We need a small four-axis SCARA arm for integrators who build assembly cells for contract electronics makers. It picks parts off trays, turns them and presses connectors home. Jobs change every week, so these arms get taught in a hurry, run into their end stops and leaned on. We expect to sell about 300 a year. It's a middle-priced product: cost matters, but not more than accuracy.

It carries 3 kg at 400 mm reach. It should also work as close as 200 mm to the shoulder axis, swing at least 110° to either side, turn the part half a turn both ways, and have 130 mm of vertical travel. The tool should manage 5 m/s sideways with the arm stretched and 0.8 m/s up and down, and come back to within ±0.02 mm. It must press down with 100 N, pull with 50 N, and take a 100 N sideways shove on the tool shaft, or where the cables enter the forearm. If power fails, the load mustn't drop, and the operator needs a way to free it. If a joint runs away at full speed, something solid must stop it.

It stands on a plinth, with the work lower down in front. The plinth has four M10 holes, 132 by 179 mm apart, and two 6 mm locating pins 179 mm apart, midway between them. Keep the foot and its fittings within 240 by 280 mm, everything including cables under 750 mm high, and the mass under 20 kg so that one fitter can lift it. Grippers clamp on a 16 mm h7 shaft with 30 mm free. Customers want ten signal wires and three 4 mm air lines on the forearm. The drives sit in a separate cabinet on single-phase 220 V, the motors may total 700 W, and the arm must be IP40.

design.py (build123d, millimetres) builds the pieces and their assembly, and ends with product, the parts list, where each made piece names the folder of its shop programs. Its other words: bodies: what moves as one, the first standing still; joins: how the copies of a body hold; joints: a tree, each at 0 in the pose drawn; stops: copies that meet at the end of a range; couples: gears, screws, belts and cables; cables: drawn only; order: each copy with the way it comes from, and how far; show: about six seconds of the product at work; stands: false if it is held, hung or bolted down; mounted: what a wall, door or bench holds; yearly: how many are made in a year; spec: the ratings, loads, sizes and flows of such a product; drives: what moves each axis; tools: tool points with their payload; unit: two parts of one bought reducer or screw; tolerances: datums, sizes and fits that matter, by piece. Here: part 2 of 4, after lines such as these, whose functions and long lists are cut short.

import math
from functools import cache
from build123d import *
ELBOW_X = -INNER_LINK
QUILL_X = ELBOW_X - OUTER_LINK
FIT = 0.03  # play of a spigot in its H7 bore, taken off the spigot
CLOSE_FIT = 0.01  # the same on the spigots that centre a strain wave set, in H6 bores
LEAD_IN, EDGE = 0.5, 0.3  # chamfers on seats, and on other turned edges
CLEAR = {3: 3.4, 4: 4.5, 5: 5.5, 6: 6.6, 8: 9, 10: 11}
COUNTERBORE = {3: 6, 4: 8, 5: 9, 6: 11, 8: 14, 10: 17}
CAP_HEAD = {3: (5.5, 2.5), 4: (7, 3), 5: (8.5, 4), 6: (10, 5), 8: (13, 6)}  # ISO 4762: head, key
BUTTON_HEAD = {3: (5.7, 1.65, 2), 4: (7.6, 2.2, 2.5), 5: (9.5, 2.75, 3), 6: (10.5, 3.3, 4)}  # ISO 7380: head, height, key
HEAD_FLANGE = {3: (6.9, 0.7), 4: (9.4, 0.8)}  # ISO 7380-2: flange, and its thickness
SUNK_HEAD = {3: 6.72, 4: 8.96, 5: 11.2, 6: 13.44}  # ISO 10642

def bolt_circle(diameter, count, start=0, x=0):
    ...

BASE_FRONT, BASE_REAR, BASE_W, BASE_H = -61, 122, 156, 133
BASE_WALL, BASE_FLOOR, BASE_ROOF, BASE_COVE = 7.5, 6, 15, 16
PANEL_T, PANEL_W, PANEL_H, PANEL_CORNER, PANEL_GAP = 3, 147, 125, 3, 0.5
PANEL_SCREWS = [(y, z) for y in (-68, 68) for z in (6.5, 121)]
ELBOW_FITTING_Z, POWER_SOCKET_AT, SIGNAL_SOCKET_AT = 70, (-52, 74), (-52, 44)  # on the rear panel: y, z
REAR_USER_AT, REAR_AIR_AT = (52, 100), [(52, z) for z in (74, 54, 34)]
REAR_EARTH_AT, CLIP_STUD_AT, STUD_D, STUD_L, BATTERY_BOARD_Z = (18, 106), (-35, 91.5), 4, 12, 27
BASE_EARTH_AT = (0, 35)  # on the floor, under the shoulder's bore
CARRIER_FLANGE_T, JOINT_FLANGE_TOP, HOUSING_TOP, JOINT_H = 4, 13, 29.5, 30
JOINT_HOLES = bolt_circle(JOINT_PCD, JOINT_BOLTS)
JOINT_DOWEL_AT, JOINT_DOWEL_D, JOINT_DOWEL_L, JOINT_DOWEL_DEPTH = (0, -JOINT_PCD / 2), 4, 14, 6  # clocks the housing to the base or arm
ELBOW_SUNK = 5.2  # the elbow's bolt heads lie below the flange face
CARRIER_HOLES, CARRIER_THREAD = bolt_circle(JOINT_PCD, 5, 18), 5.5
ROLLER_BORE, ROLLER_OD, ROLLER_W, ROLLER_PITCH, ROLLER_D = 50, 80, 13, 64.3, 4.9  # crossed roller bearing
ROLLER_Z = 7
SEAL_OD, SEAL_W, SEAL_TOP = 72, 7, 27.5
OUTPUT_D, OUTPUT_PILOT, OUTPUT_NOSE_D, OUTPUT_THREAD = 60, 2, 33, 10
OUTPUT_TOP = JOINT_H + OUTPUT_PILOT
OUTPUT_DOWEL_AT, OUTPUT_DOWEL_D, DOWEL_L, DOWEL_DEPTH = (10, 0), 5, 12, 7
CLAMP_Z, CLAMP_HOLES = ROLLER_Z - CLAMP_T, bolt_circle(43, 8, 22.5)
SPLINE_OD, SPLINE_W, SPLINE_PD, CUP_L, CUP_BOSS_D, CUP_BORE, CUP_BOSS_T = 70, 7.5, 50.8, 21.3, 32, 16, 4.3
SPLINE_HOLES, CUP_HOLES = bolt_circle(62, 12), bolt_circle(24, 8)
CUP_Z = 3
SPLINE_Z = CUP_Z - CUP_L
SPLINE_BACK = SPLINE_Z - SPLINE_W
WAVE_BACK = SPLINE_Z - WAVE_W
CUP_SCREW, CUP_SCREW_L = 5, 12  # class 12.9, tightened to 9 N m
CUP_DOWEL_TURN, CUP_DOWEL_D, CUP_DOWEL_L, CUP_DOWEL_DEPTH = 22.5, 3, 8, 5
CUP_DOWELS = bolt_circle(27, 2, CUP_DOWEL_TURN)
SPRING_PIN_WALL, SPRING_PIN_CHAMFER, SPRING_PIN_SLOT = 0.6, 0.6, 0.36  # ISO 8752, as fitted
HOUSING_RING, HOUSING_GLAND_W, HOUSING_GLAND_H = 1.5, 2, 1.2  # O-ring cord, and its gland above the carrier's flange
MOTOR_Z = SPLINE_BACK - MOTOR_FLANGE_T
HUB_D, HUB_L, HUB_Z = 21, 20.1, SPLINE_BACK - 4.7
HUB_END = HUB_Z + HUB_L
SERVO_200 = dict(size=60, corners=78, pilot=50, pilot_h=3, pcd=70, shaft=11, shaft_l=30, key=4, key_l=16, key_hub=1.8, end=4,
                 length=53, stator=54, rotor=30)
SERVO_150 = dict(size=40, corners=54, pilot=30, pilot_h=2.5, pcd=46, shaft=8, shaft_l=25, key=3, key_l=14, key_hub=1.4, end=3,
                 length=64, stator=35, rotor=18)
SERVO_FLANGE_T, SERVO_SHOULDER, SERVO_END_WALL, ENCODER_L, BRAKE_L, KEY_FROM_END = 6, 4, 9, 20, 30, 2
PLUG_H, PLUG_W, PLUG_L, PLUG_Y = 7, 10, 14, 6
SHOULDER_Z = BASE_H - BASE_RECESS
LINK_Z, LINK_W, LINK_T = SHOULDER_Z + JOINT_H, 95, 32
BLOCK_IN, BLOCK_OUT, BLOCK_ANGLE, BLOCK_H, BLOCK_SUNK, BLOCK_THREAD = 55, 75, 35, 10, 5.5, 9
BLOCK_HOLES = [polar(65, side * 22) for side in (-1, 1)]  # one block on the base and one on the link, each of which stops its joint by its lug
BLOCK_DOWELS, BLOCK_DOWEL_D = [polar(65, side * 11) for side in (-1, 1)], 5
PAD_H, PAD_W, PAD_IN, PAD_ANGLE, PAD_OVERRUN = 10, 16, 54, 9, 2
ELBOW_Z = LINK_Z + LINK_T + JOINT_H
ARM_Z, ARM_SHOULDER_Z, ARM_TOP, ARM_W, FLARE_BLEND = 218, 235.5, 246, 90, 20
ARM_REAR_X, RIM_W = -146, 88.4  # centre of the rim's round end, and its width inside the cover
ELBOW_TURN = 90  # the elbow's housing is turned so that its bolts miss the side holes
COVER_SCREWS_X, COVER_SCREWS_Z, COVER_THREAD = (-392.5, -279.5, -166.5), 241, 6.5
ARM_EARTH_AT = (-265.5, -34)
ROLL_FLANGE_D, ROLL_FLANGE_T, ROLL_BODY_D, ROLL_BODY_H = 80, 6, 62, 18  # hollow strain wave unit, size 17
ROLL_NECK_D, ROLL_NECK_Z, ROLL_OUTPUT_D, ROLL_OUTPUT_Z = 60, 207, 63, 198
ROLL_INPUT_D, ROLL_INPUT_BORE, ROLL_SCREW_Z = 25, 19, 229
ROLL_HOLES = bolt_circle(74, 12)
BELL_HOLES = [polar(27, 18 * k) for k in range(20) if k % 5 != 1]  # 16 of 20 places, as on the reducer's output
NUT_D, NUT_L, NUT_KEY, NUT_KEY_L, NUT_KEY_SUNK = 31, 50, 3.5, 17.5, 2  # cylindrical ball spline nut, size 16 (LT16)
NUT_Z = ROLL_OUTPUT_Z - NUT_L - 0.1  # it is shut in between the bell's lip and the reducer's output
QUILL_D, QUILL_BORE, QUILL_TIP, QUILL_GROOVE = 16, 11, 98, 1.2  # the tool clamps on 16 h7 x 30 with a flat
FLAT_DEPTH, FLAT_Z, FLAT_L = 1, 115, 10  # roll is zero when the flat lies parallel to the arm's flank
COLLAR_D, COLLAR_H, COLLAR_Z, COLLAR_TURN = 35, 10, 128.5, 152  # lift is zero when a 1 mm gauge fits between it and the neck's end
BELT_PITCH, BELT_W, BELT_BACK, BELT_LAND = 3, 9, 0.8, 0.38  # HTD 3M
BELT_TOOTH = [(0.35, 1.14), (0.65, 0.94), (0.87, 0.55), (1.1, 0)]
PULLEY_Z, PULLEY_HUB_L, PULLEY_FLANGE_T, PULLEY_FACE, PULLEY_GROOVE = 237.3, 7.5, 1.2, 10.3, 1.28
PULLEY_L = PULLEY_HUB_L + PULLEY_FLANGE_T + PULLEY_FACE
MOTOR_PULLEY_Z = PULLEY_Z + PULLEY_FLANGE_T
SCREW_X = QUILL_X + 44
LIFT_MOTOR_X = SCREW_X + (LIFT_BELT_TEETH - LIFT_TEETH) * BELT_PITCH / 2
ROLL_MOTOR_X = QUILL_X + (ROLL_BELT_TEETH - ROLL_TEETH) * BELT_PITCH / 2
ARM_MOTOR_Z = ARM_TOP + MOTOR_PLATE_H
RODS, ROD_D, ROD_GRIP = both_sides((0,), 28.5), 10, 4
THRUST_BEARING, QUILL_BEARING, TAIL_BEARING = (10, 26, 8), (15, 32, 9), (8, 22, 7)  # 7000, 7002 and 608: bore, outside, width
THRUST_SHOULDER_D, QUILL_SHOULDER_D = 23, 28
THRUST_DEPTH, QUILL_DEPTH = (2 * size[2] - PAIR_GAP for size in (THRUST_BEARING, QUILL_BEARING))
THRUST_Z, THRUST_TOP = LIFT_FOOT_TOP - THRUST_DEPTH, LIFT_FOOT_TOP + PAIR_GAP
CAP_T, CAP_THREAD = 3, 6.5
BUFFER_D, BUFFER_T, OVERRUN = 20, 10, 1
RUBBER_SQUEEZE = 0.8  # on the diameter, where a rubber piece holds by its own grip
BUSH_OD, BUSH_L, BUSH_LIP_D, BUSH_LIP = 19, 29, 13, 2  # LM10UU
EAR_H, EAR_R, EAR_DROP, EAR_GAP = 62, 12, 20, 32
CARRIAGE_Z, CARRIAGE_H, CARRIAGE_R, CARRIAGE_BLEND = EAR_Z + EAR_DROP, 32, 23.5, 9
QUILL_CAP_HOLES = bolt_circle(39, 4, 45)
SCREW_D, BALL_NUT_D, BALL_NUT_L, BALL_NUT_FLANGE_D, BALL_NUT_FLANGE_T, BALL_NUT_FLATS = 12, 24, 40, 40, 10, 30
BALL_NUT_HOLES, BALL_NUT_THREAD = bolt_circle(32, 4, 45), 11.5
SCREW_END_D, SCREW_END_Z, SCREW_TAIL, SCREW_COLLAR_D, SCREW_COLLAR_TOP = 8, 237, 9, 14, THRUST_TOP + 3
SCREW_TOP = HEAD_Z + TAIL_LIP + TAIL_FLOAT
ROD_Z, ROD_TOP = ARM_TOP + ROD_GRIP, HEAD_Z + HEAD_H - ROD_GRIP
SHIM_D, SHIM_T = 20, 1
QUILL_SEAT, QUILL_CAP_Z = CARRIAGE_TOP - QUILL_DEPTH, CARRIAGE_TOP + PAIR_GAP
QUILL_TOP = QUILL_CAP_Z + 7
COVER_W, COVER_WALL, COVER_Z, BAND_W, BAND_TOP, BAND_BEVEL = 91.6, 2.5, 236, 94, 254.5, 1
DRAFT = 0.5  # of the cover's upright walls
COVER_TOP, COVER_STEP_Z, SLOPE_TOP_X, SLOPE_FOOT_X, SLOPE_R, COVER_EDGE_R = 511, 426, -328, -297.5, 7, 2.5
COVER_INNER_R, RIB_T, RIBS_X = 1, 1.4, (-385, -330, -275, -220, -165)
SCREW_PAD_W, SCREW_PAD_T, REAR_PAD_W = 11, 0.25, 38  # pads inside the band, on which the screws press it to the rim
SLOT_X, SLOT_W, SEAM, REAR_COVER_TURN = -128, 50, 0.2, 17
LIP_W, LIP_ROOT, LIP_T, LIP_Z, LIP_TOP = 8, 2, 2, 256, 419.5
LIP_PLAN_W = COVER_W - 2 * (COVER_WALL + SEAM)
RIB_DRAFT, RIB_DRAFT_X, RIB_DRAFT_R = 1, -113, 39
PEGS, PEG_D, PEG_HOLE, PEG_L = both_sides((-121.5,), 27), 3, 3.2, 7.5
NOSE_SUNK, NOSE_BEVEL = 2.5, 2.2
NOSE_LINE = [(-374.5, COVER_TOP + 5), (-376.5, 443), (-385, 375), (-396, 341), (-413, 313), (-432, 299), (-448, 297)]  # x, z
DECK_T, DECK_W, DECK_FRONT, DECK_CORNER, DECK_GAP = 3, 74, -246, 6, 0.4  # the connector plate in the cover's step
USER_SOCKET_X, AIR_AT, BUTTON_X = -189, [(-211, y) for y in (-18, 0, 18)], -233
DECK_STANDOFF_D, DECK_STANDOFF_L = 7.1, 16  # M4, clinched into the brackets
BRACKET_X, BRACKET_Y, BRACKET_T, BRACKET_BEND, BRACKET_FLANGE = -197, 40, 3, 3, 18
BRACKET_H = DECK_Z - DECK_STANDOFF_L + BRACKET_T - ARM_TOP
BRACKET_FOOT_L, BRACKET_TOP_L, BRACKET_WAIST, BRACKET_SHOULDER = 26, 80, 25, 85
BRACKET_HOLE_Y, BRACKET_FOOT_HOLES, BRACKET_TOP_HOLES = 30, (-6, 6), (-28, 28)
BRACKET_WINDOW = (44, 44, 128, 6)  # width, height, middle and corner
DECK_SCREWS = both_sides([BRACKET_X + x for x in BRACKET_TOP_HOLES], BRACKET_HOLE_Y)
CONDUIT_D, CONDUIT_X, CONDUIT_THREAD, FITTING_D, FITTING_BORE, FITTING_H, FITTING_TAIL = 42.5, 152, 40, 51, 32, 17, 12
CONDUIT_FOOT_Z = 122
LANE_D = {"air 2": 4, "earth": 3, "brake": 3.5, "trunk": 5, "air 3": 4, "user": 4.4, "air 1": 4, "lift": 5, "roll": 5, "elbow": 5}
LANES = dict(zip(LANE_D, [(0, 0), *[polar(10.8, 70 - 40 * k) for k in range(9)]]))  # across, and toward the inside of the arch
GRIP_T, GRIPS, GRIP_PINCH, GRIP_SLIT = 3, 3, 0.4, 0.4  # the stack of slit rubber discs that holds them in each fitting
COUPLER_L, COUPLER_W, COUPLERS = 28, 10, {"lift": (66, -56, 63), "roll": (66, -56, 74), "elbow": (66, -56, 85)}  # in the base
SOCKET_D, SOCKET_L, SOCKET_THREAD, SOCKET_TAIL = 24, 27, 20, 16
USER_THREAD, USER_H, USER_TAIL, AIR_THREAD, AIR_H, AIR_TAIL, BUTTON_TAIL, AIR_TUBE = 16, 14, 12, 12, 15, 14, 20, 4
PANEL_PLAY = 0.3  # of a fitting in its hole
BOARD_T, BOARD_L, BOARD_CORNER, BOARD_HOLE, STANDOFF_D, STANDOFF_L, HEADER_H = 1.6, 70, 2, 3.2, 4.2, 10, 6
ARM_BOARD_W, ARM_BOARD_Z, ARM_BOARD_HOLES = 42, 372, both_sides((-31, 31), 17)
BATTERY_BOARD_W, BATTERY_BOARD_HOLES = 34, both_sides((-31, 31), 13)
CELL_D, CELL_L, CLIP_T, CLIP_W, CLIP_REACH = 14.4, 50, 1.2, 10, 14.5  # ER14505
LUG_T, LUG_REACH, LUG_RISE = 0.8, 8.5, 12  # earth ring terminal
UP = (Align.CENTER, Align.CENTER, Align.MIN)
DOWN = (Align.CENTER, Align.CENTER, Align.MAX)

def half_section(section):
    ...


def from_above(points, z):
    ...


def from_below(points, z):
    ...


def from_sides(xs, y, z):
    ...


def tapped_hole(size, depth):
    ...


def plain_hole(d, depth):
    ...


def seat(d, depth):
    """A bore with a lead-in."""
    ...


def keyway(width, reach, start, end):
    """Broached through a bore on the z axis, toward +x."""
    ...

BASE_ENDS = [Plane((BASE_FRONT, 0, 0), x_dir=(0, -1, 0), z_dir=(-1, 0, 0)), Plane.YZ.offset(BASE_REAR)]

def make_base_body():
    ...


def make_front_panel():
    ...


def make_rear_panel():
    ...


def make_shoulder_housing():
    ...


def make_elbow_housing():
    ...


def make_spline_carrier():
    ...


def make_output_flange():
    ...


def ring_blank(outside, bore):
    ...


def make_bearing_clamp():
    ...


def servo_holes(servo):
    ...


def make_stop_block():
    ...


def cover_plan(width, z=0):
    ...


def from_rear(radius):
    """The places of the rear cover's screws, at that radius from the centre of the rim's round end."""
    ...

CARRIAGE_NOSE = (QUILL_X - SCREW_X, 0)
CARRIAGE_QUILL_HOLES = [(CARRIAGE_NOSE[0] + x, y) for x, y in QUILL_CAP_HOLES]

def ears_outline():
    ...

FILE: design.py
def carriage_outline():
    with BuildSketch() as outline:
        with Locations((CARRIAGE_NOSE[0] / 2, 0)):
            SlotCenterToCenter(-CARRIAGE_NOSE[0], 2 * CARRIAGE_R)
        add(ears_outline())
        offset(amount=CARRIAGE_BLEND)  # out and in again, which rounds the inside corners
        offset(amount=-CARRIAGE_BLEND)
    return outline.sketch


def make_carriage():
    with BuildPart() as carriage:
        extrude(Pos(Z=-EAR_DROP) * ears_outline(), amount=EAR_H)
        Box(2 * EAR_R, EAR_GAP, 2 * EAR_H, mode=Mode.SUBTRACT)
        extrude(carriage_outline(), amount=CARRIAGE_H)
        with Locations((*CARRIAGE_NOSE, CARRIAGE_H)):
            seat(QUILL_BEARING[1], QUILL_DEPTH)
            plain_hole(QUILL_SHOULDER_D, CARRIAGE_H)
        with Locations((0, 0, CARRIAGE_H)):
            seat(BALL_NUT_D, CARRIAGE_H)
        with Locations(*from_above(RODS, EAR_H - EAR_DROP)):
            seat(BUSH_OD, EAR_H - BUSH_LIP)
            plain_hole(BUSH_LIP_D, EAR_H)
        with Locations(*from_above(BALL_NUT_HOLES, CARRIAGE_H)):
            tapped_hole(4, BALL_NUT_THREAD)
        with Locations(*from_above(CARRIAGE_QUILL_HOLES, CARRIAGE_H)):
            tapped_hole(3, CAP_THREAD)
    return carriage.part


def quill_cap_blank():
    return ring_blank(2 * CARRIAGE_R, QUILL_SHOULDER_D)


def make_quill_cap():
    with BuildPart() as cap:
        extrude(quill_cap_blank(), amount=CAP_T)
        with Locations(*from_above(QUILL_CAP_HOLES, CAP_T)):
            plain_hole(CLEAR[3], CAP_T)
    return cap.part


BUFFER_BORE = ROD_D - RUBBER_SQUEEZE


def make_buffer():
    with BuildPart() as buffer:
        extrude(ring_blank(BUFFER_D, BUFFER_BORE), amount=BUFFER_T)
    return buffer.part


# ================================================================ cover and harness carrier
def cover_side(inset):
    """The stepped side view, moved in by inset."""
    with BuildSketch(Plane.XZ) as side:
        with BuildLine():
            Polyline((QUILL_X - ARM_W, ARM_Z), (0, ARM_Z), (0, COVER_STEP_Z), (SLOPE_FOOT_X, COVER_STEP_Z), (SLOPE_TOP_X, COVER_TOP), (QUILL_X - ARM_W, COVER_TOP), close=True)
        make_face()
        fillet([v for v in side.vertices() if SLOPE_TOP_X - 1 < v.X < SLOPE_FOOT_X + 1], SLOPE_R)
        if inset:
            offset(amount=-inset)
    return side.sketch


def nose_panel(inset):
    """The side view of the sunk nose panel; inside, its line is moved so that the bevel keeps the wall."""
    grown = inset * math.tan(math.radians(45 / 2))
    line = [(x + grown, z - grown) for x, z in NOSE_LINE]
    with BuildSketch(Plane.XZ) as panel:
        with BuildLine():
            Spline(*line, tangents=((-0.02, -1), (-1, 0)))
            Polyline(line[-1], (QUILL_X - ARM_W, line[-1][1]), (QUILL_X - ARM_W, line[0][1]), line[0])
        make_face()
    return panel.sketch


def drafted(width, top):
    return extrude(cover_plan(width, COVER_Z), amount=top - COVER_Z, taper=DRAFT, mode=Mode.PRIVATE)


def stepped_block(width, inset):
    with BuildPart() as block:
        add(drafted(width, COVER_TOP + 1))
        extrude(cover_side(inset), amount=ARM_W, both=True, mode=Mode.INTERSECT)
        roof = [e for e in block.edges() if e.bounding_box().min.Z > COVER_STEP_Z - inset - 1 and e.bounding_box().size.X > 0.01]
        fillet(roof, COVER_INNER_R if inset else COVER_EDGE_R)
    return block.part


def cover_body(inset):
    """The cover's hood as one solid, or the room inside a wall of inset."""
    width = COVER_W - 2 * inset
    with BuildPart() as body:
        add(drafted(width, COVER_TOP + 1))
        extrude(nose_panel(inset), amount=ARM_W, both=True, mode=Mode.SUBTRACT)
        chamfer([e for e in body.faces().filter_by(GeomType.EXTRUSION).edges() if e.bounding_box().min.Z < COVER_TOP - 1], NOSE_BEVEL)
        add(stepped_block(width, inset), mode=Mode.INTERSECT)
        add(stepped_block(width - 2 * NOSE_SUNK, inset))
    return body.part


@cache
def cover_outside():
    with BuildPart() as outside:
        add(drafted(BAND_W, BAND_TOP))
        chamfer(outside.edges().group_by(Axis.Z)[-1], BAND_BEVEL)
        add(cover_body(0))
    return outside.part


@cache
def cover_room():
    with BuildPart() as room:
        add(drafted(BAND_W - 2 * COVER_WALL, BAND_TOP - COVER_WALL))
        with BuildSketch(Plane.XY.offset(COVER_Z)):  # the screws' pads
            with Locations(*[(x, 0) for x in COVER_SCREWS_X]):
                Rectangle(SCREW_PAD_W, BAND_W)
            with Locations((ARM_REAR_X, 0)):
                Rectangle(BAND_W, REAR_PAD_W, align=(Align.MIN, Align.CENTER))
        extrude(amount=BAND_TOP - COVER_Z, mode=Mode.SUBTRACT)
        add(drafted(BAND_W - 2 * (COVER_WALL + SCREW_PAD_T), BAND_TOP - COVER_WALL))
        with BuildSketch(Plane.XY.offset(ARM_TOP)):  # short ribs that rest on the arm's rim
            with Locations(*[(x, 0) for x in RIBS_X]):
                Rectangle(RIB_T, BAND_W)
        extrude(amount=BAND_TOP - ARM_TOP, taper=-DRAFT, mode=Mode.SUBTRACT)
        add(cover_body(COVER_WALL))
        extrude(Pos(Z=COVER_STEP_Z) * deck_outline(DECK_GAP), amount=-2 * COVER_WALL)
    return room.part


def deck_outline(gap=0):
    with BuildSketch() as outline:
        with Locations((DECK_FRONT - gap, 0)):
            Rectangle(ELBOW_X - DECK_FRONT + gap, DECK_W + 2 * gap, align=(Align.MIN, Align.CENTER))
        fillet(outline.vertices().group_by(Axis.X)[0], DECK_CORNER + gap)
        with Locations((ELBOW_X, 0)):
            Circle(DECK_W / 2 + gap)
    return outline.sketch


def rear_slot(width, lean=0):
    """lean: the angle by which its sides close in toward the deck."""
    closed = (RIB_DRAFT_X - SLOT_X) * math.tan(math.radians(lean))
    half = [(SLOT_X, width / 2 - closed), (RIB_DRAFT_X, width / 2), (SLOT_X + BAND_W, width / 2)]
    with BuildSketch(Plane.XY.offset(COVER_Z)) as plan:
        Polygon(*[(x, -y) for x, y in half], *half[::-1], align=None)
    return extrude(plan.sketch, amount=COVER_STEP_Z + 1 - COVER_Z, taper=DRAFT, mode=Mode.PRIVATE)


def cover_pegs():
    with BuildPart() as pegs:
        with Locations(*from_above(PEGS, COVER_STEP_Z - COVER_WALL)):
            Cone(PEG_D / 2 - EDGE, PEG_D / 2, PEG_L, align=DOWN)
    return pegs.part


COVER_SCREWS, REAR_COVER_SCREWS = from_sides(COVER_SCREWS_X, BAND_W / 2, COVER_SCREWS_Z), from_rear(BAND_W / 2)


def make_cover():
    with BuildPart() as cover:
        add(cover_outside())
        add(cover_room(), mode=Mode.SUBTRACT)
        add(rear_slot(SLOT_W), mode=Mode.SUBTRACT)
        add(cover_pegs())
        with Locations(*COVER_SCREWS):
            plain_hole(CLEAR[3], COVER_WALL + 1)
    return cover.part


def rib_draft(z):
    """The shallow double cone that comes off a level face of the rear cover at that height."""
    rise = RIB_DRAFT_R * math.tan(math.radians(RIB_DRAFT))
    return Pos(ARM_REAR_X, 0, z) * Solid.revolve(half_section([(0, -rise), (2 * RIB_DRAFT_R, 0), (0, rise)]).face(), 360, Axis.Z)


def rear_cover_outside():
    """The strip that fills the slot, and the lips that lie behind the slot's edges, as one solid."""
    with BuildPart() as outside:
        add(cover_outside() - rib_draft(COVER_STEP_Z))
        add(rear_slot(SLOT_W - 2 * SEAM, RIB_DRAFT), mode=Mode.INTERSECT)
        extrude(Pos(Z=COVER_Z) * deck_outline(DECK_GAP), amount=COVER_STEP_Z - COVER_Z, mode=Mode.SUBTRACT)
        add((drafted(LIP_PLAN_W, LIP_TOP) - rib_draft(LIP_TOP)) & rear_slot(SLOT_W + 2 * LIP_W, RIB_DRAFT))
    return outside.part


def rear_cover_room():
    with BuildPart() as lips:
        with Locations((ARM_REAR_X, 0, LIP_Z)):
            Box(BAND_W, BAND_W, COVER_TOP - LIP_Z, align=UP)
        add(rear_slot(SLOT_W - 2 * LIP_ROOT, -RIB_DRAFT), mode=Mode.SUBTRACT)
        add(drafted(LIP_PLAN_W - 2 * LIP_T, LIP_TOP - LIP_T) + rib_draft(LIP_TOP - LIP_T), mode=Mode.SUBTRACT)
    return cover_room() + rib_draft(COVER_STEP_Z - COVER_WALL) - lips.part


def make_rear_cover():
    with BuildPart() as cover:
        add(rear_cover_outside())
        add(rear_cover_room(), mode=Mode.SUBTRACT)
        with Locations(*from_above(PEGS, LIP_TOP)):
            plain_hole(PEG_HOLE, LIP_T)
        with Locations(*REAR_COVER_SCREWS):
            plain_hole(CLEAR[3], COVER_WALL + 1)
    return cover.part


def connector_plate_blank():
    with BuildSketch() as blank:
        add(deck_outline())
        for places, d in (([(ELBOW_X, 0)], CONDUIT_THREAD + PANEL_PLAY), ([(USER_SOCKET_X, 0)], USER_THREAD + PANEL_PLAY),
                          ([*AIR_AT, (BUTTON_X, 0)], AIR_THREAD + PANEL_PLAY), (DECK_SCREWS, CLEAR[4])):
            with Locations(*places):
                Circle(d / 2, mode=Mode.SUBTRACT)
    return blank.sketch


def make_connector_plate():
    with BuildPart() as plate:
        extrude(connector_plate_blank(), amount=DECK_T)
    return plate.part


BRACKET_STANDOFFS = [Location((x, 0, ARM_BOARD_Z - ARM_TOP + y), (-90, 0, 0)) for x, y in ARM_BOARD_HOLES]
BRACKET_FOOT_SCREWS = from_above([(x, BRACKET_HOLE_Y - BRACKET_Y) for x in BRACKET_FOOT_HOLES], BRACKET_T)
BRACKET_TOP_STANDOFFS = from_above([(x, BRACKET_HOLE_Y - BRACKET_Y) for x in BRACKET_TOP_HOLES], BRACKET_H)
BRACKET_DRIVER_HOLES = [Pos(Z=BRACKET_H - BRACKET_T) * screw for screw in BRACKET_FOOT_SCREWS]  # the driver's way to the foot's screws


def bracket_face(below=0, above=0):
    """The bracket seen square to its web, lengthened at each end for the flat pattern."""
    half = [(BRACKET_FOOT_L / 2, -below), (BRACKET_FOOT_L / 2, BRACKET_WAIST), (BRACKET_TOP_L / 2, BRACKET_SHOULDER), (BRACKET_TOP_L / 2, BRACKET_H + above)]
    width, height, middle, corner = BRACKET_WINDOW
    with BuildSketch() as face:
        Polygon(*half, *[(-x, y) for x, y in half[::-1]], align=None)
        with Locations((0, middle)):
            RectangleRounded(width, height, corner, mode=Mode.SUBTRACT)
    return face.sketch


def make_harness_bracket():
    """A channel with its web's outside on y = 0 and both flanges toward -y."""
    with BuildPart() as bracket:
        with BuildSketch(Plane.YZ) as section:
            Rectangle(BRACKET_FLANGE, BRACKET_H, align=(Align.MAX, Align.MIN))
            fillet(section.vertices().group_by(Axis.X)[-1], BRACKET_BEND + BRACKET_T)
            with Locations((-BRACKET_T, BRACKET_T)):
                RectangleRounded(2 * BRACKET_FLANGE, BRACKET_H - 2 * BRACKET_T, BRACKET_BEND, align=(Align.MAX, Align.MIN), mode=Mode.SUBTRACT)
        extrude(amount=BRACKET_TOP_L, both=True)
        extrude(Plane.XZ * bracket_face(1, 1), amount=2 * BRACKET_FLANGE, both=True, mode=Mode.INTERSECT)
        with Locations(*BRACKET_STANDOFFS):
            plain_hole(STANDOFF_D, BRACKET_T)
        with Locations(*BRACKET_FOOT_SCREWS):
            plain_hole(CLEAR[4], BRACKET_T)
        with Locations(*BRACKET_TOP_STANDOFFS, *BRACKET_DRIVER_HOLES):
            plain_hole(DECK_STANDOFF_D, BRACKET_T)
    return bracket.part


GRIP_D = FITTING_BORE + RUBBER_SQUEEZE


def cable_grip_blank():
    with BuildSketch() as blank:
        Circle(GRIP_D / 2)
        for lane, place in LANES.items():
            with Locations(place):
                Circle((LANE_D[lane] - GRIP_PINCH) / 2, mode=Mode.SUBTRACT)
                if not lane.startswith("air"):  # a lead with its plugs on is pushed in from the rim
                    Rectangle(FITTING_BORE, GRIP_SLIT, math.degrees(math.atan2(place[1], place[0])), align=(Align.MIN, Align.CENTER), mode=Mode.SUBTRACT)
    return blank.sketch


def make_cable_grip():
    with BuildPart() as grip:
        extrude(cable_grip_blank(), amount=GRIP_T)
    return grip.part


def bare_board(width, holes):
    with BuildPart() as board:
        with BuildSketch():
            RectangleRounded(BOARD_L, width, BOARD_CORNER)
            with Locations(*holes):
                Circle(BOARD_HOLE / 2, mode=Mode.SUBTRACT)
        extrude(amount=BOARD_T)
    return board.part


def make_battery_board():
    return bare_board(BATTERY_BOARD_W, BATTERY_BOARD_HOLES)


def make_arm_board():
    return bare_board(ARM_BOARD_W, ARM_BOARD_HOLES)


# ================================================================ bought: fasteners
def turned(section):
    with BuildPart() as part:
        revolve(half_section(section), Axis.Z)
    return part.part


def tube(outside, bore, length, edge=0):
    corner = (edge,) if edge else ()
    return turned([(bore, 0), (outside, 0, *corner), (outside, length, *corner), (bore, length)])


def socket_screw(size, length, head, top, key, socket):
    with BuildPart() as screw:
        revolve(half_section([(0, -length), (size, -length, 0.1 * size), *head, (0, top)]), Axis.Z)
        with BuildSketch(Plane.XY.offset(top)):
            RegularPolygon(key / 2, 6, major_radius=False)
        extrude(amount=-socket, mode=Mode.SUBTRACT)
    return screw.part


@cache
def make_cap_screw(size, length):
    d, key = CAP_HEAD[size]
    return socket_screw(size, length, [(size, 0), (d, 0), (d, size, 0.08 * size)], size, key, 0.55 * size)


@cache
def make_button_screw(size, length):
    d, h, key = BUTTON_HEAD[size]
    return socket_screw(size, length, [(size, 0), (d, 0), (d, 0.15 * h), (0.9 * d, 0.45 * h), (0.72 * d, 0.78 * h), (0.5 * d, h)], h, key, 0.6 * h)


@cache
def make_flanged_screw(size, length):
    (d, h, key), (flange, t) = BUTTON_HEAD[size], HEAD_FLANGE[size]
    dome = [(0.92 * d, t), (0.72 * d, (h + t) / 2 + 0.1), (0.5 * d, h)]
    return socket_screw(size, length, [(size, 0), (flange, 0), (flange, t, EDGE), *dome], h, key, 0.6 * h)


@cache
def make_sunk_screw(length, size=3):
    return socket_screw(size, length, [(size, (size - SUNK_HEAD[size]) / 2), (SUNK_HEAD[size], 0)], 0, BUTTON_HEAD[size][2], 0.43 * size)


@cache
def make_dowel(d, length=DOWEL_L):
    return turned([(0, 0), (d, 0, 0.1 * d), (d, length, 0.1 * d), (0, length)])


def make_spring_pin(d, length):
    """Its slot faces -y."""
    with BuildPart() as pin:
        Cylinder(d / 2, length)
        chamfer(pin.edges().filter_by(GeomType.CIRCLE), SPRING_PIN_CHAMFER, SPRING_PIN_WALL / 2)
        Hole(d / 2 - SPRING_PIN_WALL)
        Box(SPRING_PIN_SLOT, d, length, align=(Align.CENTER, Align.MAX, Align.CENTER), mode=Mode.SUBTRACT)
    return pin.part


def make_stud():
    return turned([(0, 0), (STUD_D, 0), (STUD_D, STUD_L, 0.12 * STUD_D), (0, STUD_L)])


@cache
def make_hex_nut(thread, flats, height):
    with BuildPart() as nut:
        with BuildSketch():
            RegularPolygon(flats / 2, 6, major_radius=False)
            Circle(thread / 2, mode=Mode.SUBTRACT)
        extrude(amount=height)
    return nut.part


def make_nylon_insert_nut():
    with BuildPart() as nut:  # ISO 10511 M4
        add(make_hex_nut(4, 7, 3.2))
        revolve(half_section([(4, 3.2), (6.6, 3.2), (6.6, 5, LEAD_IN), (4, 5)]), Axis.Z)
    return nut.part


def make_slotted_nut(thread, pitch, outside, face, width):
    with BuildPart() as nut:
        revolve(half_section([(thread, 0), (face, 0), (outside, 0.3 * width), (outside, width, EDGE), (thread, width)]), Axis.Z)
        with PolarLocations(outside / 2, 4):
            Box(4, 3, width, align=UP, mode=Mode.SUBTRACT)
    return nut.part


def make_circlip():
    with BuildPart() as clip:  # DIN 471 for a shaft of 8
        with BuildSketch():
            Circle(5.3)
            Circle(3.8, mode=Mode.SUBTRACT)
            Rectangle(6, 1.5, align=(Align.MIN, Align.CENTER), mode=Mode.SUBTRACT)
        extrude(amount=0.8)
    return clip.part


def key_place(servo, shaft_end):
    """Where the key lies in a shaft along +z that ends at shaft_end: x runs from its seat outward."""
    seat_x = servo["shaft"] / 2 + servo["key_hub"] - 0.2 - servo["key"]
    return Location((seat_x, 0, shaft_end - KEY_FROM_END - servo["key_l"] / 2))


def parallel_key(size, length):
    with BuildPart() as key:  # DIN 6885 A
        with BuildSketch(Plane.YZ):
            SlotOverall(length, size, rotation=90)
        extrude(amount=size)
    return key.part


def make_key(servo):
    return parallel_key(servo["key"], servo["key_l"])


# ================================================================ bought: bearings, seals and reducers
def make_bearing_inner(bore, outside, width):
    return turned([(bore, 0, EDGE), (bore + 0.32 * (outside - bore), 0), (bore + 0.32 * (outside - bore), width), (bore, width, EDGE)])


def make_bearing_outer(bore, outside, width):
    inside, land = bore + 0.32 * (outside - bore) + 0.1, outside - 0.3 * (outside - bore)
    return turned([(inside, 0.5), (land, 0.5), (land, 0), (outside, 0, EDGE), (outside, width, EDGE), (land, width), (land, width - 0.5), (inside, width - 0.5)])


def make_roller_outer():
    bore, track, middle = ROLLER_PITCH + 0.5, 0.707 * ROLLER_D, ROLLER_W / 2
    return turned([(bore, 0), (ROLLER_OD, 0, 0.65), (ROLLER_OD, ROLLER_W, 0.65), (bore, ROLLER_W), (bore, middle + track), (bore + 2 * track, middle), (bore, middle - track)])


def make_roller_inner():
    land, track, middle = ROLLER_PITCH - 0.5, 0.707 * ROLLER_D, ROLLER_W / 2  # the crossed rollers are drawn as one ridge
    return turned([(ROLLER_BORE, 0, 0.65), (land, 0), (land, middle - track), (ROLLER_PITCH, middle - track), (ROLLER_PITCH + 2 * track, middle),
                   (ROLLER_PITCH, middle + track), (land, middle + track), (land, ROLLER_W), (ROLLER_BORE, ROLLER_W, 0.65)])


def make_lip_seal():
    case = [(0.93, 0), (1, 0.1), (1, 0.9), (0.93, 1), (0.76, 1), (0.72, 0.95), (0.72, 0.28)]
    lip = [(0.3, 0.28), (0.25, 0.42), (0.3, 0.56), (0.41, 0.66), (0.36, 0.88), (0.3, 0.95), (0.23, 0.95), (0, 0.72), (0.2, 0.28), (0.22, 0)]
    return turned([(OUTPUT_D + a * (SEAL_OD - OUTPUT_D), b * SEAL_W) for a, b in case] + [(OUTPUT_D - 0.4 + 2 * a * SEAL_W, b * SEAL_W) for a, b in lip])


def make_o_ring(bore, cord):
    with BuildPart() as ring:
        Torus((bore + cord) / 2, cord / 2)
    return ring.part


def make_circular_spline():
    with BuildPart() as ring:  # the fine teeth are drawn as smooth faces
        revolve(half_section([(SPLINE_PD + 0.1, SPLINE_BACK), (SPLINE_OD - CLOSE_FIT, SPLINE_BACK, 0.7), (SPLINE_OD - CLOSE_FIT, SPLINE_Z, 0.7), (SPLINE_PD + 0.1, SPLINE_Z)]), Axis.Z)
        with Locations(*from_above(SPLINE_HOLES, SPLINE_Z)):
            plain_hole(3.5, SPLINE_W)
    return ring.part


def make_flexspline():
    teeth, wall = SPLINE_PD - 0.35, 0.6
    outside, inside = teeth - wall, teeth - 3 * wall
    with BuildPart() as cup:
        revolve(half_section([(CUP_BORE, CUP_Z, LEAD_IN), (CUP_BOSS_D, CUP_Z), (CUP_BOSS_D, CUP_Z - wall / 2), (outside, CUP_Z - wall / 2, 2.1), (outside, SPLINE_Z + wall),
                              (teeth, SPLINE_Z), (teeth, SPLINE_BACK), (inside, SPLINE_BACK), (inside, CUP_Z - 1.5 * wall, 1.8), (CUP_BOSS_D, CUP_Z - 1.5 * wall),
                              (CUP_BOSS_D, CUP_Z - CUP_BOSS_T), (CUP_BORE, CUP_Z - CUP_BOSS_T)]), Axis.Z)
        with Locations(*from_above(CUP_HOLES, CUP_Z)):
            plain_hole(CLEAR[CUP_SCREW], CUP_BOSS_T)
        with Locations(*from_above(CUP_DOWELS, CUP_Z)):
            plain_hole(CUP_DOWEL_D, CUP_BOSS_T)
    return cup.part

def make_wave_generator():
    race, ball, balls, middle = 0.95 * SPLINE_PD, 0.07 * SPLINE_PD, 0.82 * SPLINE_PD, SPLINE_Z - SPLINE_W / 2
    bore = SERVO_200["shaft"]
    with BuildPart() as plug:  # its ellipse, a few tenths, and the Oldham coupling between hub and plug are not drawn
        revolve(half_section([(bore, HUB_Z, EDGE), (HUB_D, HUB_Z, EDGE), (HUB_D, WAVE_BACK), (balls - 0.8 * ball, WAVE_BACK), (balls - 0.8 * ball, middle),
                              (balls + 0.8 * ball, middle), (balls + 0.8 * ball, WAVE_BACK), (race, WAVE_BACK), (race, SPLINE_Z), (HUB_D, SPLINE_Z),
                              (HUB_D, HUB_END, EDGE), (bore, HUB_END, EDGE)]), Axis.Z)
        with Locations(*from_above(bolt_circle(balls, 23), middle - 0.2)):
            Sphere(ball / 2)
        keyway(SERVO_200["key"], bore / 2 + SERVO_200["key_hub"], HUB_Z, HUB_END)
    return plug.part


ROLL_FLANGE_Z, ROLL_TRACK_D, ROLL_TRACK_TOP, ROLL_PLAY, ROLL_THREAD = ARM_Z - ROLL_FLANGE_T, 54, ARM_Z + 8, 0.4, 6.5


def make_roll_housing():
    top = ARM_Z + ROLL_BODY_H
    with BuildPart() as case:
        revolve(half_section([(ROLL_TRACK_D + ROLL_PLAY, ROLL_FLANGE_Z), (ROLL_FLANGE_D, ROLL_FLANGE_Z, EDGE), (ROLL_FLANGE_D, ARM_Z, EDGE), (ROLL_BODY_D - FIT, ARM_Z),
                              (ROLL_BODY_D - FIT, top, 0.8), (ROLL_INPUT_D + ROLL_PLAY, top), (ROLL_INPUT_D + ROLL_PLAY, ROLL_TRACK_TOP),
                              (ROLL_TRACK_D + ROLL_PLAY, ROLL_TRACK_TOP)]), Axis.Z)
        with Locations(*from_above(ROLL_HOLES, ARM_Z)):
            plain_hole(3, ROLL_FLANGE_T)
    return case.part


def make_roll_output():
    under, top = ROLL_FLANGE_Z - ROLL_PLAY, ROLL_TRACK_TOP - ROLL_PLAY
    with BuildPart() as output:
        revolve(half_section([(ROLL_INPUT_D + ROLL_PLAY, ROLL_OUTPUT_Z), (ROLL_OUTPUT_D - FIT, ROLL_OUTPUT_Z, LEAD_IN), (ROLL_OUTPUT_D - FIT, ROLL_NECK_Z, LEAD_IN),
                              (ROLL_NECK_D, ROLL_NECK_Z), (ROLL_NECK_D, under, LEAD_IN), (ROLL_TRACK_D, under), (ROLL_TRACK_D, top), (ROLL_INPUT_D + ROLL_PLAY, top)]), Axis.Z)
        with Locations(*from_below(BELL_HOLES, ROLL_OUTPUT_Z)):
            plain_hole(3, ROLL_THREAD)
    return output.part


def make_roll_input():
    low, top = ROLL_OUTPUT_Z + 1, PULLEY_Z + PULLEY_L
    return turned([(ROLL_INPUT_BORE, low), (ROLL_INPUT_D, low, LEAD_IN), (ROLL_INPUT_D, top, LEAD_IN), (ROLL_INPUT_BORE, top)])


# ================================================================ bought: ball spline, ball screw, guides and belts
SPLINE_TRACKS = bolt_circle(QUILL_D + 0.4, 2)


def make_spline_shaft():
    shoulder, journal = QUILL_SEAT - SHIM_T, QUILL_BEARING[0]
    with BuildPart() as shaft:
        revolve(half_section([(QUILL_BORE, QUILL_TIP, EDGE), (QUILL_D, QUILL_TIP, LEAD_IN), (QUILL_D, shoulder), (journal, shoulder), (journal, QUILL_TOP, LEAD_IN), (QUILL_BORE, QUILL_TOP)]), Axis.Z)
        with Locations(*from_below(SPLINE_TRACKS, QUILL_TIP)):  # ball tracks
            plain_hole(2 * QUILL_GROOVE, shoulder - QUILL_TIP - 5)
        with Locations((0, QUILL_D / 2, FLAT_Z)):
            Box(QUILL_D, 2 * FLAT_DEPTH, FLAT_L, align=UP, mode=Mode.SUBTRACT)
    return shaft.part


def make_quill_plug():
    ribs = [corner for z in (-9, -6, -3) for corner in ((QUILL_BORE - 2, z - 0.6), (QUILL_BORE, z), (QUILL_BORE, z + 0.8), (QUILL_BORE - 2, z + 0.8))]
    return turned([(0, 0), (QUILL_BORE - 4.4, 0), (QUILL_BORE - 4.4, -9.6), *ribs, (QUILL_BORE - 2, 0), (QUILL_BORE + 3, 0), (QUILL_BORE + 3, 2, 0.8), (0, 2)])


NUT_KEY_PLACE = Pos(NUT_D / 2 - NUT_KEY_SUNK, 0, NUT_Z + NUT_L / 2)


def make_spline_nut():
    top = NUT_Z + NUT_L
    with BuildPart() as nut:
        revolve(half_section([(QUILL_D + 0.1, NUT_Z), (NUT_D - CLOSE_FIT, NUT_Z, LEAD_IN), (NUT_D - CLOSE_FIT, top, LEAD_IN), (QUILL_D + 0.1, top)]), Axis.Z)
        with Locations(*from_above(SPLINE_TRACKS, NUT_Z + 3)):  # each row of balls is drawn as one ridge
            Cylinder(QUILL_GROOVE - 0.03, NUT_L - 6, align=UP)
        add(NUT_KEY_PLACE * parallel_key(NUT_KEY, NUT_KEY_L), mode=Mode.SUBTRACT)
    return nut.part


SCREW_KEY = Rot(180, 0, 0) * key_place(SERVO_150, -SCREW_END_Z)


def make_ball_screw():
    low, step, journal, groove = SCREW_END_Z, PULLEY_Z + PULLEY_L, THRUST_BEARING[0], SCREW_TOP + TAIL_BEARING[2]
    tail, end = TAIL_BEARING[0], SCREW_TOP + SCREW_TAIL
    with BuildPart() as screw:
        # The ball groove is left out
        revolve(half_section([(0, low), (SCREW_END_D, low, LEAD_IN), (SCREW_END_D, step), (journal, step, EDGE), (journal, THRUST_TOP),
                              (SCREW_COLLAR_D, THRUST_TOP), (SCREW_COLLAR_D, SCREW_COLLAR_TOP), (SCREW_D, SCREW_COLLAR_TOP),
                              (SCREW_D, SCREW_TOP, LEAD_IN), (tail, SCREW_TOP), (tail, groove), (tail - 0.4, groove), (tail - 0.4, groove + 0.9), (tail, groove + 0.9),
                              (tail, end, LEAD_IN), (0, end)]), Axis.Z)
        add(SCREW_KEY * make_key(SERVO_150), mode=Mode.SUBTRACT)
    return screw.part


def make_ball_nut():
    low, top = BALL_NUT_FLANGE_T - BALL_NUT_L, BALL_NUT_FLANGE_T
    with BuildPart() as nut:
        revolve(half_section([(SCREW_D, low), (BALL_NUT_D - FIT, low, 0.8), (BALL_NUT_D - FIT, 0), (BALL_NUT_FLANGE_D, 0), (BALL_NUT_FLANGE_D, top), (SCREW_D, top)]), Axis.Z)
        Box(BALL_NUT_FLANGE_D + 1, BALL_NUT_FLATS, 2 * BALL_NUT_L, mode=Mode.INTERSECT)
        with Locations(*from_above(BALL_NUT_HOLES, top)):
            plain_hole(CLEAR[4], BALL_NUT_FLANGE_T)
    return nut.part


ROD_THREAD = 11


def make_guide_rod():
    with BuildPart() as rod:
        revolve(half_section([(0, ROD_Z), (ROD_D - FIT, ROD_Z, LEAD_IN), (ROD_D - FIT, ROD_TOP, LEAD_IN), (0, ROD_TOP)]), Axis.Z)
        with Locations(*from_below([(0, 0)], ROD_Z), *from_above([(0, 0)], ROD_TOP)):
            plain_hole(4, ROD_THREAD)
    return rod.part


def set_screw_starts(bore, keyed):
    """Each set screw's direction and the radius of its tip: one bears on the key, if there is one, the other on the shaft."""
    return [(0, bore / 2 + (SERVO_150["key_hub"] - 0.2 if keyed else 0)), (90, bore / 2)]


def make_pulley(teeth, bore, hub, keyed=True, driven=True):
    tips = teeth * BELT_PITCH / math.pi - 2 * BELT_LAND
    flange_z, teeth_z = (PULLEY_HUB_L, PULLEY_L - PULLEY_FACE) if driven else (PULLEY_L - PULLEY_FLANGE_T, PULLEY_HUB_L)
    with BuildSketch() as groove:
        Polygon((0.3, 1.1), (-PULLEY_GROOVE, 0.92), (-PULLEY_GROOVE, -0.92), (0.3, -1.1), align=None)
        fillet(groove.vertices().sort_by(Axis.X)[:2], 0.85)
    with BuildPart() as pulley:
        Cylinder(hub / 2, PULLEY_HUB_L, align=UP)
        with Locations((0, 0, flange_z)):
            Cylinder(tips / 2 + 2, PULLEY_FLANGE_T, align=UP)
        with BuildSketch(Plane.XY.offset(teeth_z)):
            Circle(tips / 2)
            with PolarLocations(tips / 2, teeth, 180 / teeth):
                add(groove.sketch, mode=Mode.SUBTRACT)
        extrude(amount=PULLEY_FACE)
        Hole(bore / 2)
        if keyed:
            keyway(SERVO_150["key"], bore / 2 + SERVO_150["key_hub"], 0, PULLEY_L)
        with Locations(*[Rot(Z=turn) * Location((hub, 0, PULLEY_HUB_L / 2), (0, 90, 0)) for turn, _ in set_screw_starts(bore, keyed)]):
            plain_hole(3, hub)
    return pulley.part


SET_SCREW_L = 4


def set_screw_places(bore, keyed=True):
    return [Rot(Z=turn) * Location((start + SET_SCREW_L, 0, PULLEY_HUB_L / 2), (0, 90, 0)) for turn, start in set_screw_starts(bore, keyed)]


def make_set_screw():
    return socket_screw(3, SET_SCREW_L, [(3, 0)], 0, 1.5, 1.6)


def make_belt(pulley_teeth, belt_teeth):
    """A belt round two equal pulleys, the first at the origin and the second along +x."""
    radius, centres = pulley_teeth * BELT_PITCH / (2 * math.pi), (belt_teeth - pulley_teeth) * BELT_PITCH / 2

    def on_loop(along, out):
        half, along = divmod(along, belt_teeth * BELT_PITCH / 2)
        angle = max(along - centres, 0) / radius
        x, y = min(along, centres) + (radius + out) * math.sin(angle), (radius + out) * math.cos(angle)
        return (centres - x, -y) if half else (x, y)

    tooth = [(-u, depth) for u, depth in BELT_TOOTH[::-1]] + BELT_TOOTH
    inside = [on_loop((k + 0.5) * BELT_PITCH + u, -BELT_LAND - depth) for k in range(belt_teeth) for u, depth in tooth]
    with BuildSketch() as back:
        with Locations((centres / 2, 0)):
            SlotCenterToCenter(centres, 2 * (radius + BELT_BACK))
    with BuildPart() as belt:
        extrude(Face(back.wire(), [Wire.make_polygon(inside)]), amount=BELT_W, dir=(0, 0, 1))
    return belt.part


# ================================================================ bought: servo motors; the mounting face is z = 0, the shaft points to +z
def servo_outline(servo):
    with BuildSketch() as outline:
        Rectangle(servo["size"], servo["size"])
        Circle(servo["corners"] / 2, mode=Mode.INTERSECT)
        with PolarLocations(servo["pcd"] / 2 + 5, 4, 45):  # room for the screws' heads
            SlotCenterToCenter(10, COUNTERBORE[4], mode=Mode.SUBTRACT)
    return outline.sketch


def plug_at(servo, z, side):
    """The middle of a lead's plug on the motor's +x flank."""
    return Vector(servo["size"] / 2 + PLUG_H / 2, side * PLUG_Y, z + PLUG_L / 2 + 1)


def make_servo_case(servo):
    length = servo["length"]
    with BuildPart() as case:
        extrude(servo_outline(servo), amount=-length)
        with BuildSketch():
            Rectangle(servo["size"], servo["size"])
            Circle(servo["corners"] / 2, mode=Mode.INTERSECT)
            with Locations(*servo_holes(servo)):
                Circle(CLEAR[4] / 2, mode=Mode.SUBTRACT)
        extrude(amount=-SERVO_FLANGE_T)
        Cylinder((servo["pilot"] - CLOSE_FIT) / 2, servo["pilot_h"], align=UP)
        with Locations(plug_at(servo, -length, 1)):
            Box(PLUG_H, PLUG_W, PLUG_L)
        with Locations((0, 0, -SERVO_END_WALL)):
            plain_hole(servo["stator"], length - 2 * SERVO_END_WALL)
        Hole((servo["shaft"] + 3.1) / 2)
    return case.part


def make_servo_stator(servo):
    low = SERVO_END_WALL - servo["length"]
    return turned([(servo["rotor"] + 1, low), (servo["stator"], low, 2), (servo["stator"], -SERVO_END_WALL, 2), (servo["rotor"] + 1, -SERVO_END_WALL)])


def make_servo_rotor(servo, brake=0):
    journal, low, end = servo["shaft"] + 3, SERVO_END_WALL - servo["length"] + 0.3, servo["shaft_l"]
    tail = -servo["length"] - brake - ENCODER_L / 2
    with BuildPart() as rotor:
        revolve(half_section([(0, tail), (journal, tail), (journal, low), (servo["rotor"], low), (servo["rotor"], -SERVO_END_WALL - 0.3), (journal, -SERVO_END_WALL - 0.3),
                              (journal, SERVO_SHOULDER), (servo["shaft"], SERVO_SHOULDER), (servo["shaft"], end, LEAD_IN), (0, end)]), Axis.Z)
        add(key_place(servo, end) * make_key(servo), mode=Mode.SUBTRACT)
        with Locations((0, 0, end)):
            plain_hole(servo["end"], 2.5 * servo["end"])
    return rotor.part


def make_servo_encoder(servo, brake=0):
    top = -servo["length"] - brake
    with BuildPart() as cap:
        extrude(Pos(Z=top) * servo_outline(servo), amount=-ENCODER_L)
        with Locations(plug_at(servo, top - ENCODER_L, -1)):
            Box(PLUG_H, PLUG_W, PLUG_L)
        with Locations((0, 0, top)):
            plain_hole(servo["shaft"] + 4, ENCODER_L / 2 + 1)
    return cap.part


def make_servo_brake(servo):
    top = -servo["length"]
    with BuildPart() as brake:
        extrude(Pos(Z=top) * servo_outline(servo), amount=-BRAKE_L)
        with Locations(Rot(Z=-90) * Pos(plug_at(servo, top - BRAKE_L, 1))):
            Box(PLUG_H, PLUG_W, PLUG_L)
        Hole((servo["shaft"] + 4) / 2)
    return brake.part


# ================================================================ bought: fittings; the panel's outer face is z = 0
def make_conduit_gland():
    # Its sleeve turns with the conduit as the elbow moves; it is drawn in one with the threaded part
    return turned([(FITTING_BORE, -FITTING_TAIL, 1), (CONDUIT_THREAD, -FITTING_TAIL, 1), (CONDUIT_THREAD, 0), (FITTING_D - 4, 0), (FITTING_D - 4, 3), (FITTING_D, 11),
                   (FITTING_D, FITTING_H, 1), (CONDUIT_D + 0.2, FITTING_H), (CONDUIT_D + 0.2, 5), (FITTING_BORE, 5)])


ELBOW_BEND = CONDUIT_X - BASE_REAR


def make_conduit_elbow():
    """It leaves the panel along +z and turns toward +y."""
    mouth = Plane((0, ELBOW_BEND, ELBOW_BEND), z_dir=(0, 1, 0))
    length = CONDUIT_FOOT_Z - ELBOW_FITTING_Z - ELBOW_BEND
    with BuildPart() as elbow:
        revolve(ring_blank(CONDUIT_THREAD + 2, FITTING_BORE), Axis((0, ELBOW_BEND, 0), (-1, 0, 0)), 90)
        add(turned([(FITTING_BORE, -FITTING_TAIL, 1), (CONDUIT_THREAD, -FITTING_TAIL, 1), (CONDUIT_THREAD, 0), (FITTING_BORE, 0)]))
        extrude(ring_blank(FITTING_D - 1, CONDUIT_THREAD + 1), amount=2)
        add(mouth * turned([(FITTING_BORE, 0), (FITTING_D, 0, 3), (FITTING_D, length, 1), (CONDUIT_D + 0.2, length), (CONDUIT_D + 0.2, 8), (FITTING_BORE, 8)]))
    return elbow.part


def make_round_socket(pins):
    with BuildPart() as socket:
        revolve(half_section([(0, -SOCKET_TAIL), (SOCKET_THREAD - 3, -SOCKET_TAIL), (SOCKET_THREAD - 3, -10), (SOCKET_THREAD, -10), (SOCKET_THREAD, 0), (SOCKET_D + 2, 0),
                              (SOCKET_D + 2, 3, LEAD_IN), (SOCKET_D - 2, 3), (SOCKET_D - 2, 12), (SOCKET_D, 12), (SOCKET_D, SOCKET_L, 1.5), (SOCKET_D - 6, SOCKET_L),
                              (SOCKET_D - 6, 14), (0, 14)]), Axis.Z)
        with Locations(*from_above(bolt_circle(13, pins - 5) + bolt_circle(6, 5), 14)):
            Cylinder(0.6, 8, align=UP)
        with Locations((0, SOCKET_D / 2 - 3, 14)):  # polarising key
            Box(2, 2, SOCKET_L - 16, align=UP)
    return socket.part


def make_user_socket():
    """It goes in from behind its panel, already on its lead."""
    with BuildPart() as socket:
        revolve(half_section([(0, -USER_TAIL), (USER_THREAD - 4, -USER_TAIL), (USER_THREAD - 4, -PANEL_T - 2), (USER_THREAD + 3, -PANEL_T - 2), (USER_THREAD + 3, -PANEL_T),
                              (USER_THREAD, -PANEL_T), (USER_THREAD, USER_H, LEAD_IN), (USER_THREAD - 3, USER_H), (USER_THREAD - 3, 4), (0, 4)]), Axis.Z)
        with Locations(*from_above(bolt_circle(9, 8) + bolt_circle(3, 2), 4)):
            Cylinder(0.5, 7, align=UP)
    return socket.part


def make_air_fitting():
    with BuildPart() as fitting:
        revolve(half_section([(AIR_TUBE, -AIR_TAIL), (10, -AIR_TAIL), (10, -12.5), (7, -12.5), (7, -11), (AIR_THREAD, -11), (AIR_THREAD, AIR_H - 3, LEAD_IN), (7, AIR_H - 3),
                              (7, AIR_H - 2), (11, AIR_H - 2), (11, AIR_H, EDGE), (AIR_TUBE, AIR_H)]), Axis.Z)
        add(make_hex_nut(AIR_THREAD - 1, 14, 3))
    return fitting.part


def make_release_button():
    return turned([(0, -BUTTON_TAIL), (8, -BUTTON_TAIL), (8, -13), (AIR_THREAD, -13), (AIR_THREAD, 0), (14, 0), (14, 1.5, 0.8), (9, 1.5), (9, 0.8), (8.4, 0.8), (8.4, 1.5), (0, 1.5)])


def make_lead_coupler():
    with BuildPart() as coupler:  # plug and socket are drawn mated, as one
        Box(COUPLER_L, COUPLER_W, COUPLER_W)
        with Locations((0, -COUPLER_W / 2, 0)):  # the latch
            Box(COUPLER_L / 2, 3, COUPLER_W / 3)
    return coupler.part


CELL_AXIS = (CLIP_REACH, 0, CELL_D / 2 + CLIP_T)


def make_cell_clip():
    with BuildPart() as clip:
        with Locations(Location(CELL_AXIS, (90, 0, 0))):
            Cylinder(CELL_D / 2 + CLIP_T, CLIP_W)
        with Locations((-CLIP_W / 2, 0, 0)):
            Box(CLIP_REACH + CLIP_W / 2 - 1, CLIP_W, 2 * CLIP_T, align=(Align.MIN, Align.CENTER, Align.MIN))
        with Locations(Location(CELL_AXIS, (90, 0, 0))):
            Cylinder(CELL_D / 2, CLIP_W, mode=Mode.SUBTRACT)
        Hole(CLEAR[4] / 2)
    return clip.part


def make_cell():
    return turned([(0, -CELL_L / 2), (CELL_D, -CELL_L / 2, LEAD_IN), (CELL_D, CELL_L / 2, LEAD_IN), (0, CELL_L / 2)])


def make_earth_lug():
    with BuildPart() as lug:
        with BuildSketch():
            SlotCenterPoint((LUG_REACH / 2, 0), (0, 0), 8)
            Circle(2.15, mode=Mode.SUBTRACT)
        extrude(amount=LUG_T)
        with Locations((LUG_REACH, 0, 0)):
            Cylinder(2.3, LUG_RISE, align=UP)
    return lug.part


# ================================================================ where the pieces stand
FLIP = Rot(180, 0, 0)
SHOULDER, ELBOW = Pos(Z=SHOULDER_Z), Pos(ELBOW_X, 0, ELBOW_Z) * FLIP
OUTPUTS, CASES = (SHOULDER, ELBOW), (SHOULDER, ELBOW * Rot(Z=ELBOW_TURN))
SHOULDER_MOTOR, ELBOW_MOTOR = JOINT_MOTORS = [joint * Pos(Z=MOTOR_Z) for joint in OUTPUTS]
BLOCKS = [Pos(Z=BASE_H), Pos(ELBOW_X, 0, LINK_Z + LINK_T)]
DOGS = [Pos(x, 0, z - PAD_H) * Rot(Z=180) for x, z in ((0, LINK_Z), (ELBOW_X, ARM_Z))]
ROLL_MOTOR, LIFT_MOTOR = (Pos(x, 0, ARM_MOTOR_Z) * FLIP for x in (ROLL_MOTOR_X, LIFT_MOTOR_X))
QUILL, SCREW = Pos(QUILL_X, 0, 0), Pos(SCREW_X, 0, 0)
COLLAR = Pos(QUILL_X, 0, COLLAR_Z) * Rot(Z=COLLAR_TURN)
FRONT, REAR = (end.location for end in BASE_ENDS)
DECK = Pos(Z=COVER_STEP_Z)
BRACKETS = [Pos(BRACKET_X, BRACKET_Y, ARM_TOP), Pos(BRACKET_X, -BRACKET_Y, ARM_TOP) * Rot(Z=180)]
ARM_BOARD = Location((BRACKET_X, BRACKET_Y - STANDOFF_L, ARM_BOARD_Z), (90, 0, 0))
BATTERY_BOARD = REAR * Location((0, BATTERY_BOARD_Z, -STANDOFF_L), (0, 180, 0))
CLIP = REAR * from_below([CLIP_STUD_AT], -PANEL_T)[0] * Rot(Z=-90)
EARTH_STUD = REAR * from_below([REAR_EARTH_AT], -PANEL_T)[0]
EARTH_LUGS = [EARTH_STUD * Rot(Z=180), Pos(*ARM_EARTH_AT, ARM_TOP) * Rot(Z=90), Pos(*BASE_EARTH_AT, BASE_FLOOR) * Rot(Z=90), EARTH_STUD * Pos(Z=LUG_T),
              EARTH_STUD * Pos(Z=2 * LUG_T) * Rot(Z=90)]
USER_SOCKETS = [REAR * Pos(*REAR_USER_AT), DECK * Pos(USER_SOCKET_X, 0)]
AIR_FITTINGS = [REAR * Pos(*at) for at in REAR_AIR_AT] + [DECK * Pos(*at) for at in AIR_AT]
SOCKETS = [REAR * Pos(*at) for at in (POWER_SOCKET_AT, SIGNAL_SOCKET_AT)]
CONDUIT_ENDS = [REAR * Pos(0, ELBOW_FITTING_Z), DECK * Pos(ELBOW_X, 0)]
GRIP_STACK = [Pos(Z=1 - FITTING_TAIL + k * GRIP_T) for k in range(GRIPS)]
BEHIND_PANEL = Pos(Z=-PANEL_T) * FLIP
PULLEYS = [Pos(x, 0, z) for x, z in ((QUILL_X, PULLEY_Z), (ROLL_MOTOR_X, MOTOR_PULLEY_Z), (SCREW_X, PULLEY_Z), (LIFT_MOTOR_X, MOTOR_PULLEY_Z))]


def each(frames, places, part):
    return [frame * place * part for frame in frames for place in places]


HERE = [Location()]

if __name__ == "__main__":
    small_key = key_place(SERVO_150, SERVO_150["shaft_l"])
    assembly = Compound(children=[
        # base
        Location() * make_base_body(),  # Base body-1
        FRONT * Pos(Z=-PANEL_T) * make_front_panel(),  # Front panel-1
        REAR * Pos(Z=-PANEL_T) * make_rear_panel(),  # Rear panel-1
        *each([FRONT, REAR], from_above(PANEL_SCREWS, 0), make_sunk_screw(8)),  # Panel screw
        *each(BLOCKS, HERE, make_stop_block()),  # Stop block
        *each(BLOCKS, from_above(BLOCK_HOLES, BLOCK_H - BLOCK_SUNK), make_cap_screw(5, 12)),  # Block screw
        *each(BLOCKS, from_above(BLOCK_DOWELS, -DOWEL_L / 2), make_dowel(BLOCK_DOWEL_D)),  # Block dowel
        # shoulder and elbow joint: the first copies are the shoulder's
        CASES[0] * make_shoulder_housing(),  # Shoulder housing-1
        CASES[1] * make_elbow_housing(),  # Elbow housing-1
        *each(CASES[:1], from_above(JOINT_HOLES, JOINT_FLANGE_TOP), make_cap_screw(5, 25)),  # Shoulder bolt
        *each(CASES[1:], from_above(JOINT_HOLES, JOINT_FLANGE_TOP - ELBOW_SUNK), make_cap_screw(5, 16)),  # Elbow bolt
        *each(CASES, from_above([JOINT_DOWEL_AT], (CARRIER_FLANGE_T - JOINT_DOWEL_L) / 2), make_dowel(JOINT_DOWEL_D, JOINT_DOWEL_L)),  # Joint dowel
        *each(CASES, [Pos(Z=SEAL_TOP) * FLIP], make_lip_seal()),  # Lip seal
        *each(CASES, [Pos(Z=ROLLER_Z)], make_roller_outer()),  # Crossed roller outer ring
        *each(OUTPUTS, [Pos(Z=ROLLER_Z)], make_roller_inner()),  # Crossed roller inner ring
        *each(OUTPUTS, HERE, make_output_flange()),  # Output flange
        *each(OUTPUTS, from_above([OUTPUT_DOWEL_AT], OUTPUT_TOP - DOWEL_L / 2), make_dowel(OUTPUT_DOWEL_D)),  # Output dowel
        *each(OUTPUTS, HERE, make_bearing_clamp()),  # Bearing clamp
        *each(OUTPUTS, from_below(CLAMP_HOLES, CLAMP_Z), make_sunk_screw(12)),  # Clamp screw
        *each(CASES, [Pos(Z=CARRIER_FLANGE_T + HOUSING_GLAND_H / 2)], make_o_ring(ROLLER_OD, HOUSING_RING)),  # Housing O-ring
        *each(CASES, HERE, make_spline_carrier()),  # Spline carrier
        *each(CASES, from_below(CARRIER_HOLES, 0), make_sunk_screw(8)),  # Carrier screw
        OUTPUTS[0] * make_flexspline(),  # Shoulder flexspline-1
        OUTPUTS[1] * make_flexspline(),  # Elbow flexspline-1
        CASES[0] * make_circular_spline(),  # Shoulder circular spline-1
        CASES[1] * make_circular_spline(),  # Elbow circular spline-1
        OUTPUTS[0] * make_wave_generator(),  # Shoulder wave generator-1
        OUTPUTS[1] * make_wave_generator(),  # Elbow wave generator-1
        *each(OUTPUTS, [place * Rot(Z=CUP_DOWEL_TURN) for place in from_above(CUP_DOWELS, CUP_Z)], make_spring_pin(CUP_DOWEL_D, CUP_DOWEL_L)),  # Cup dowel
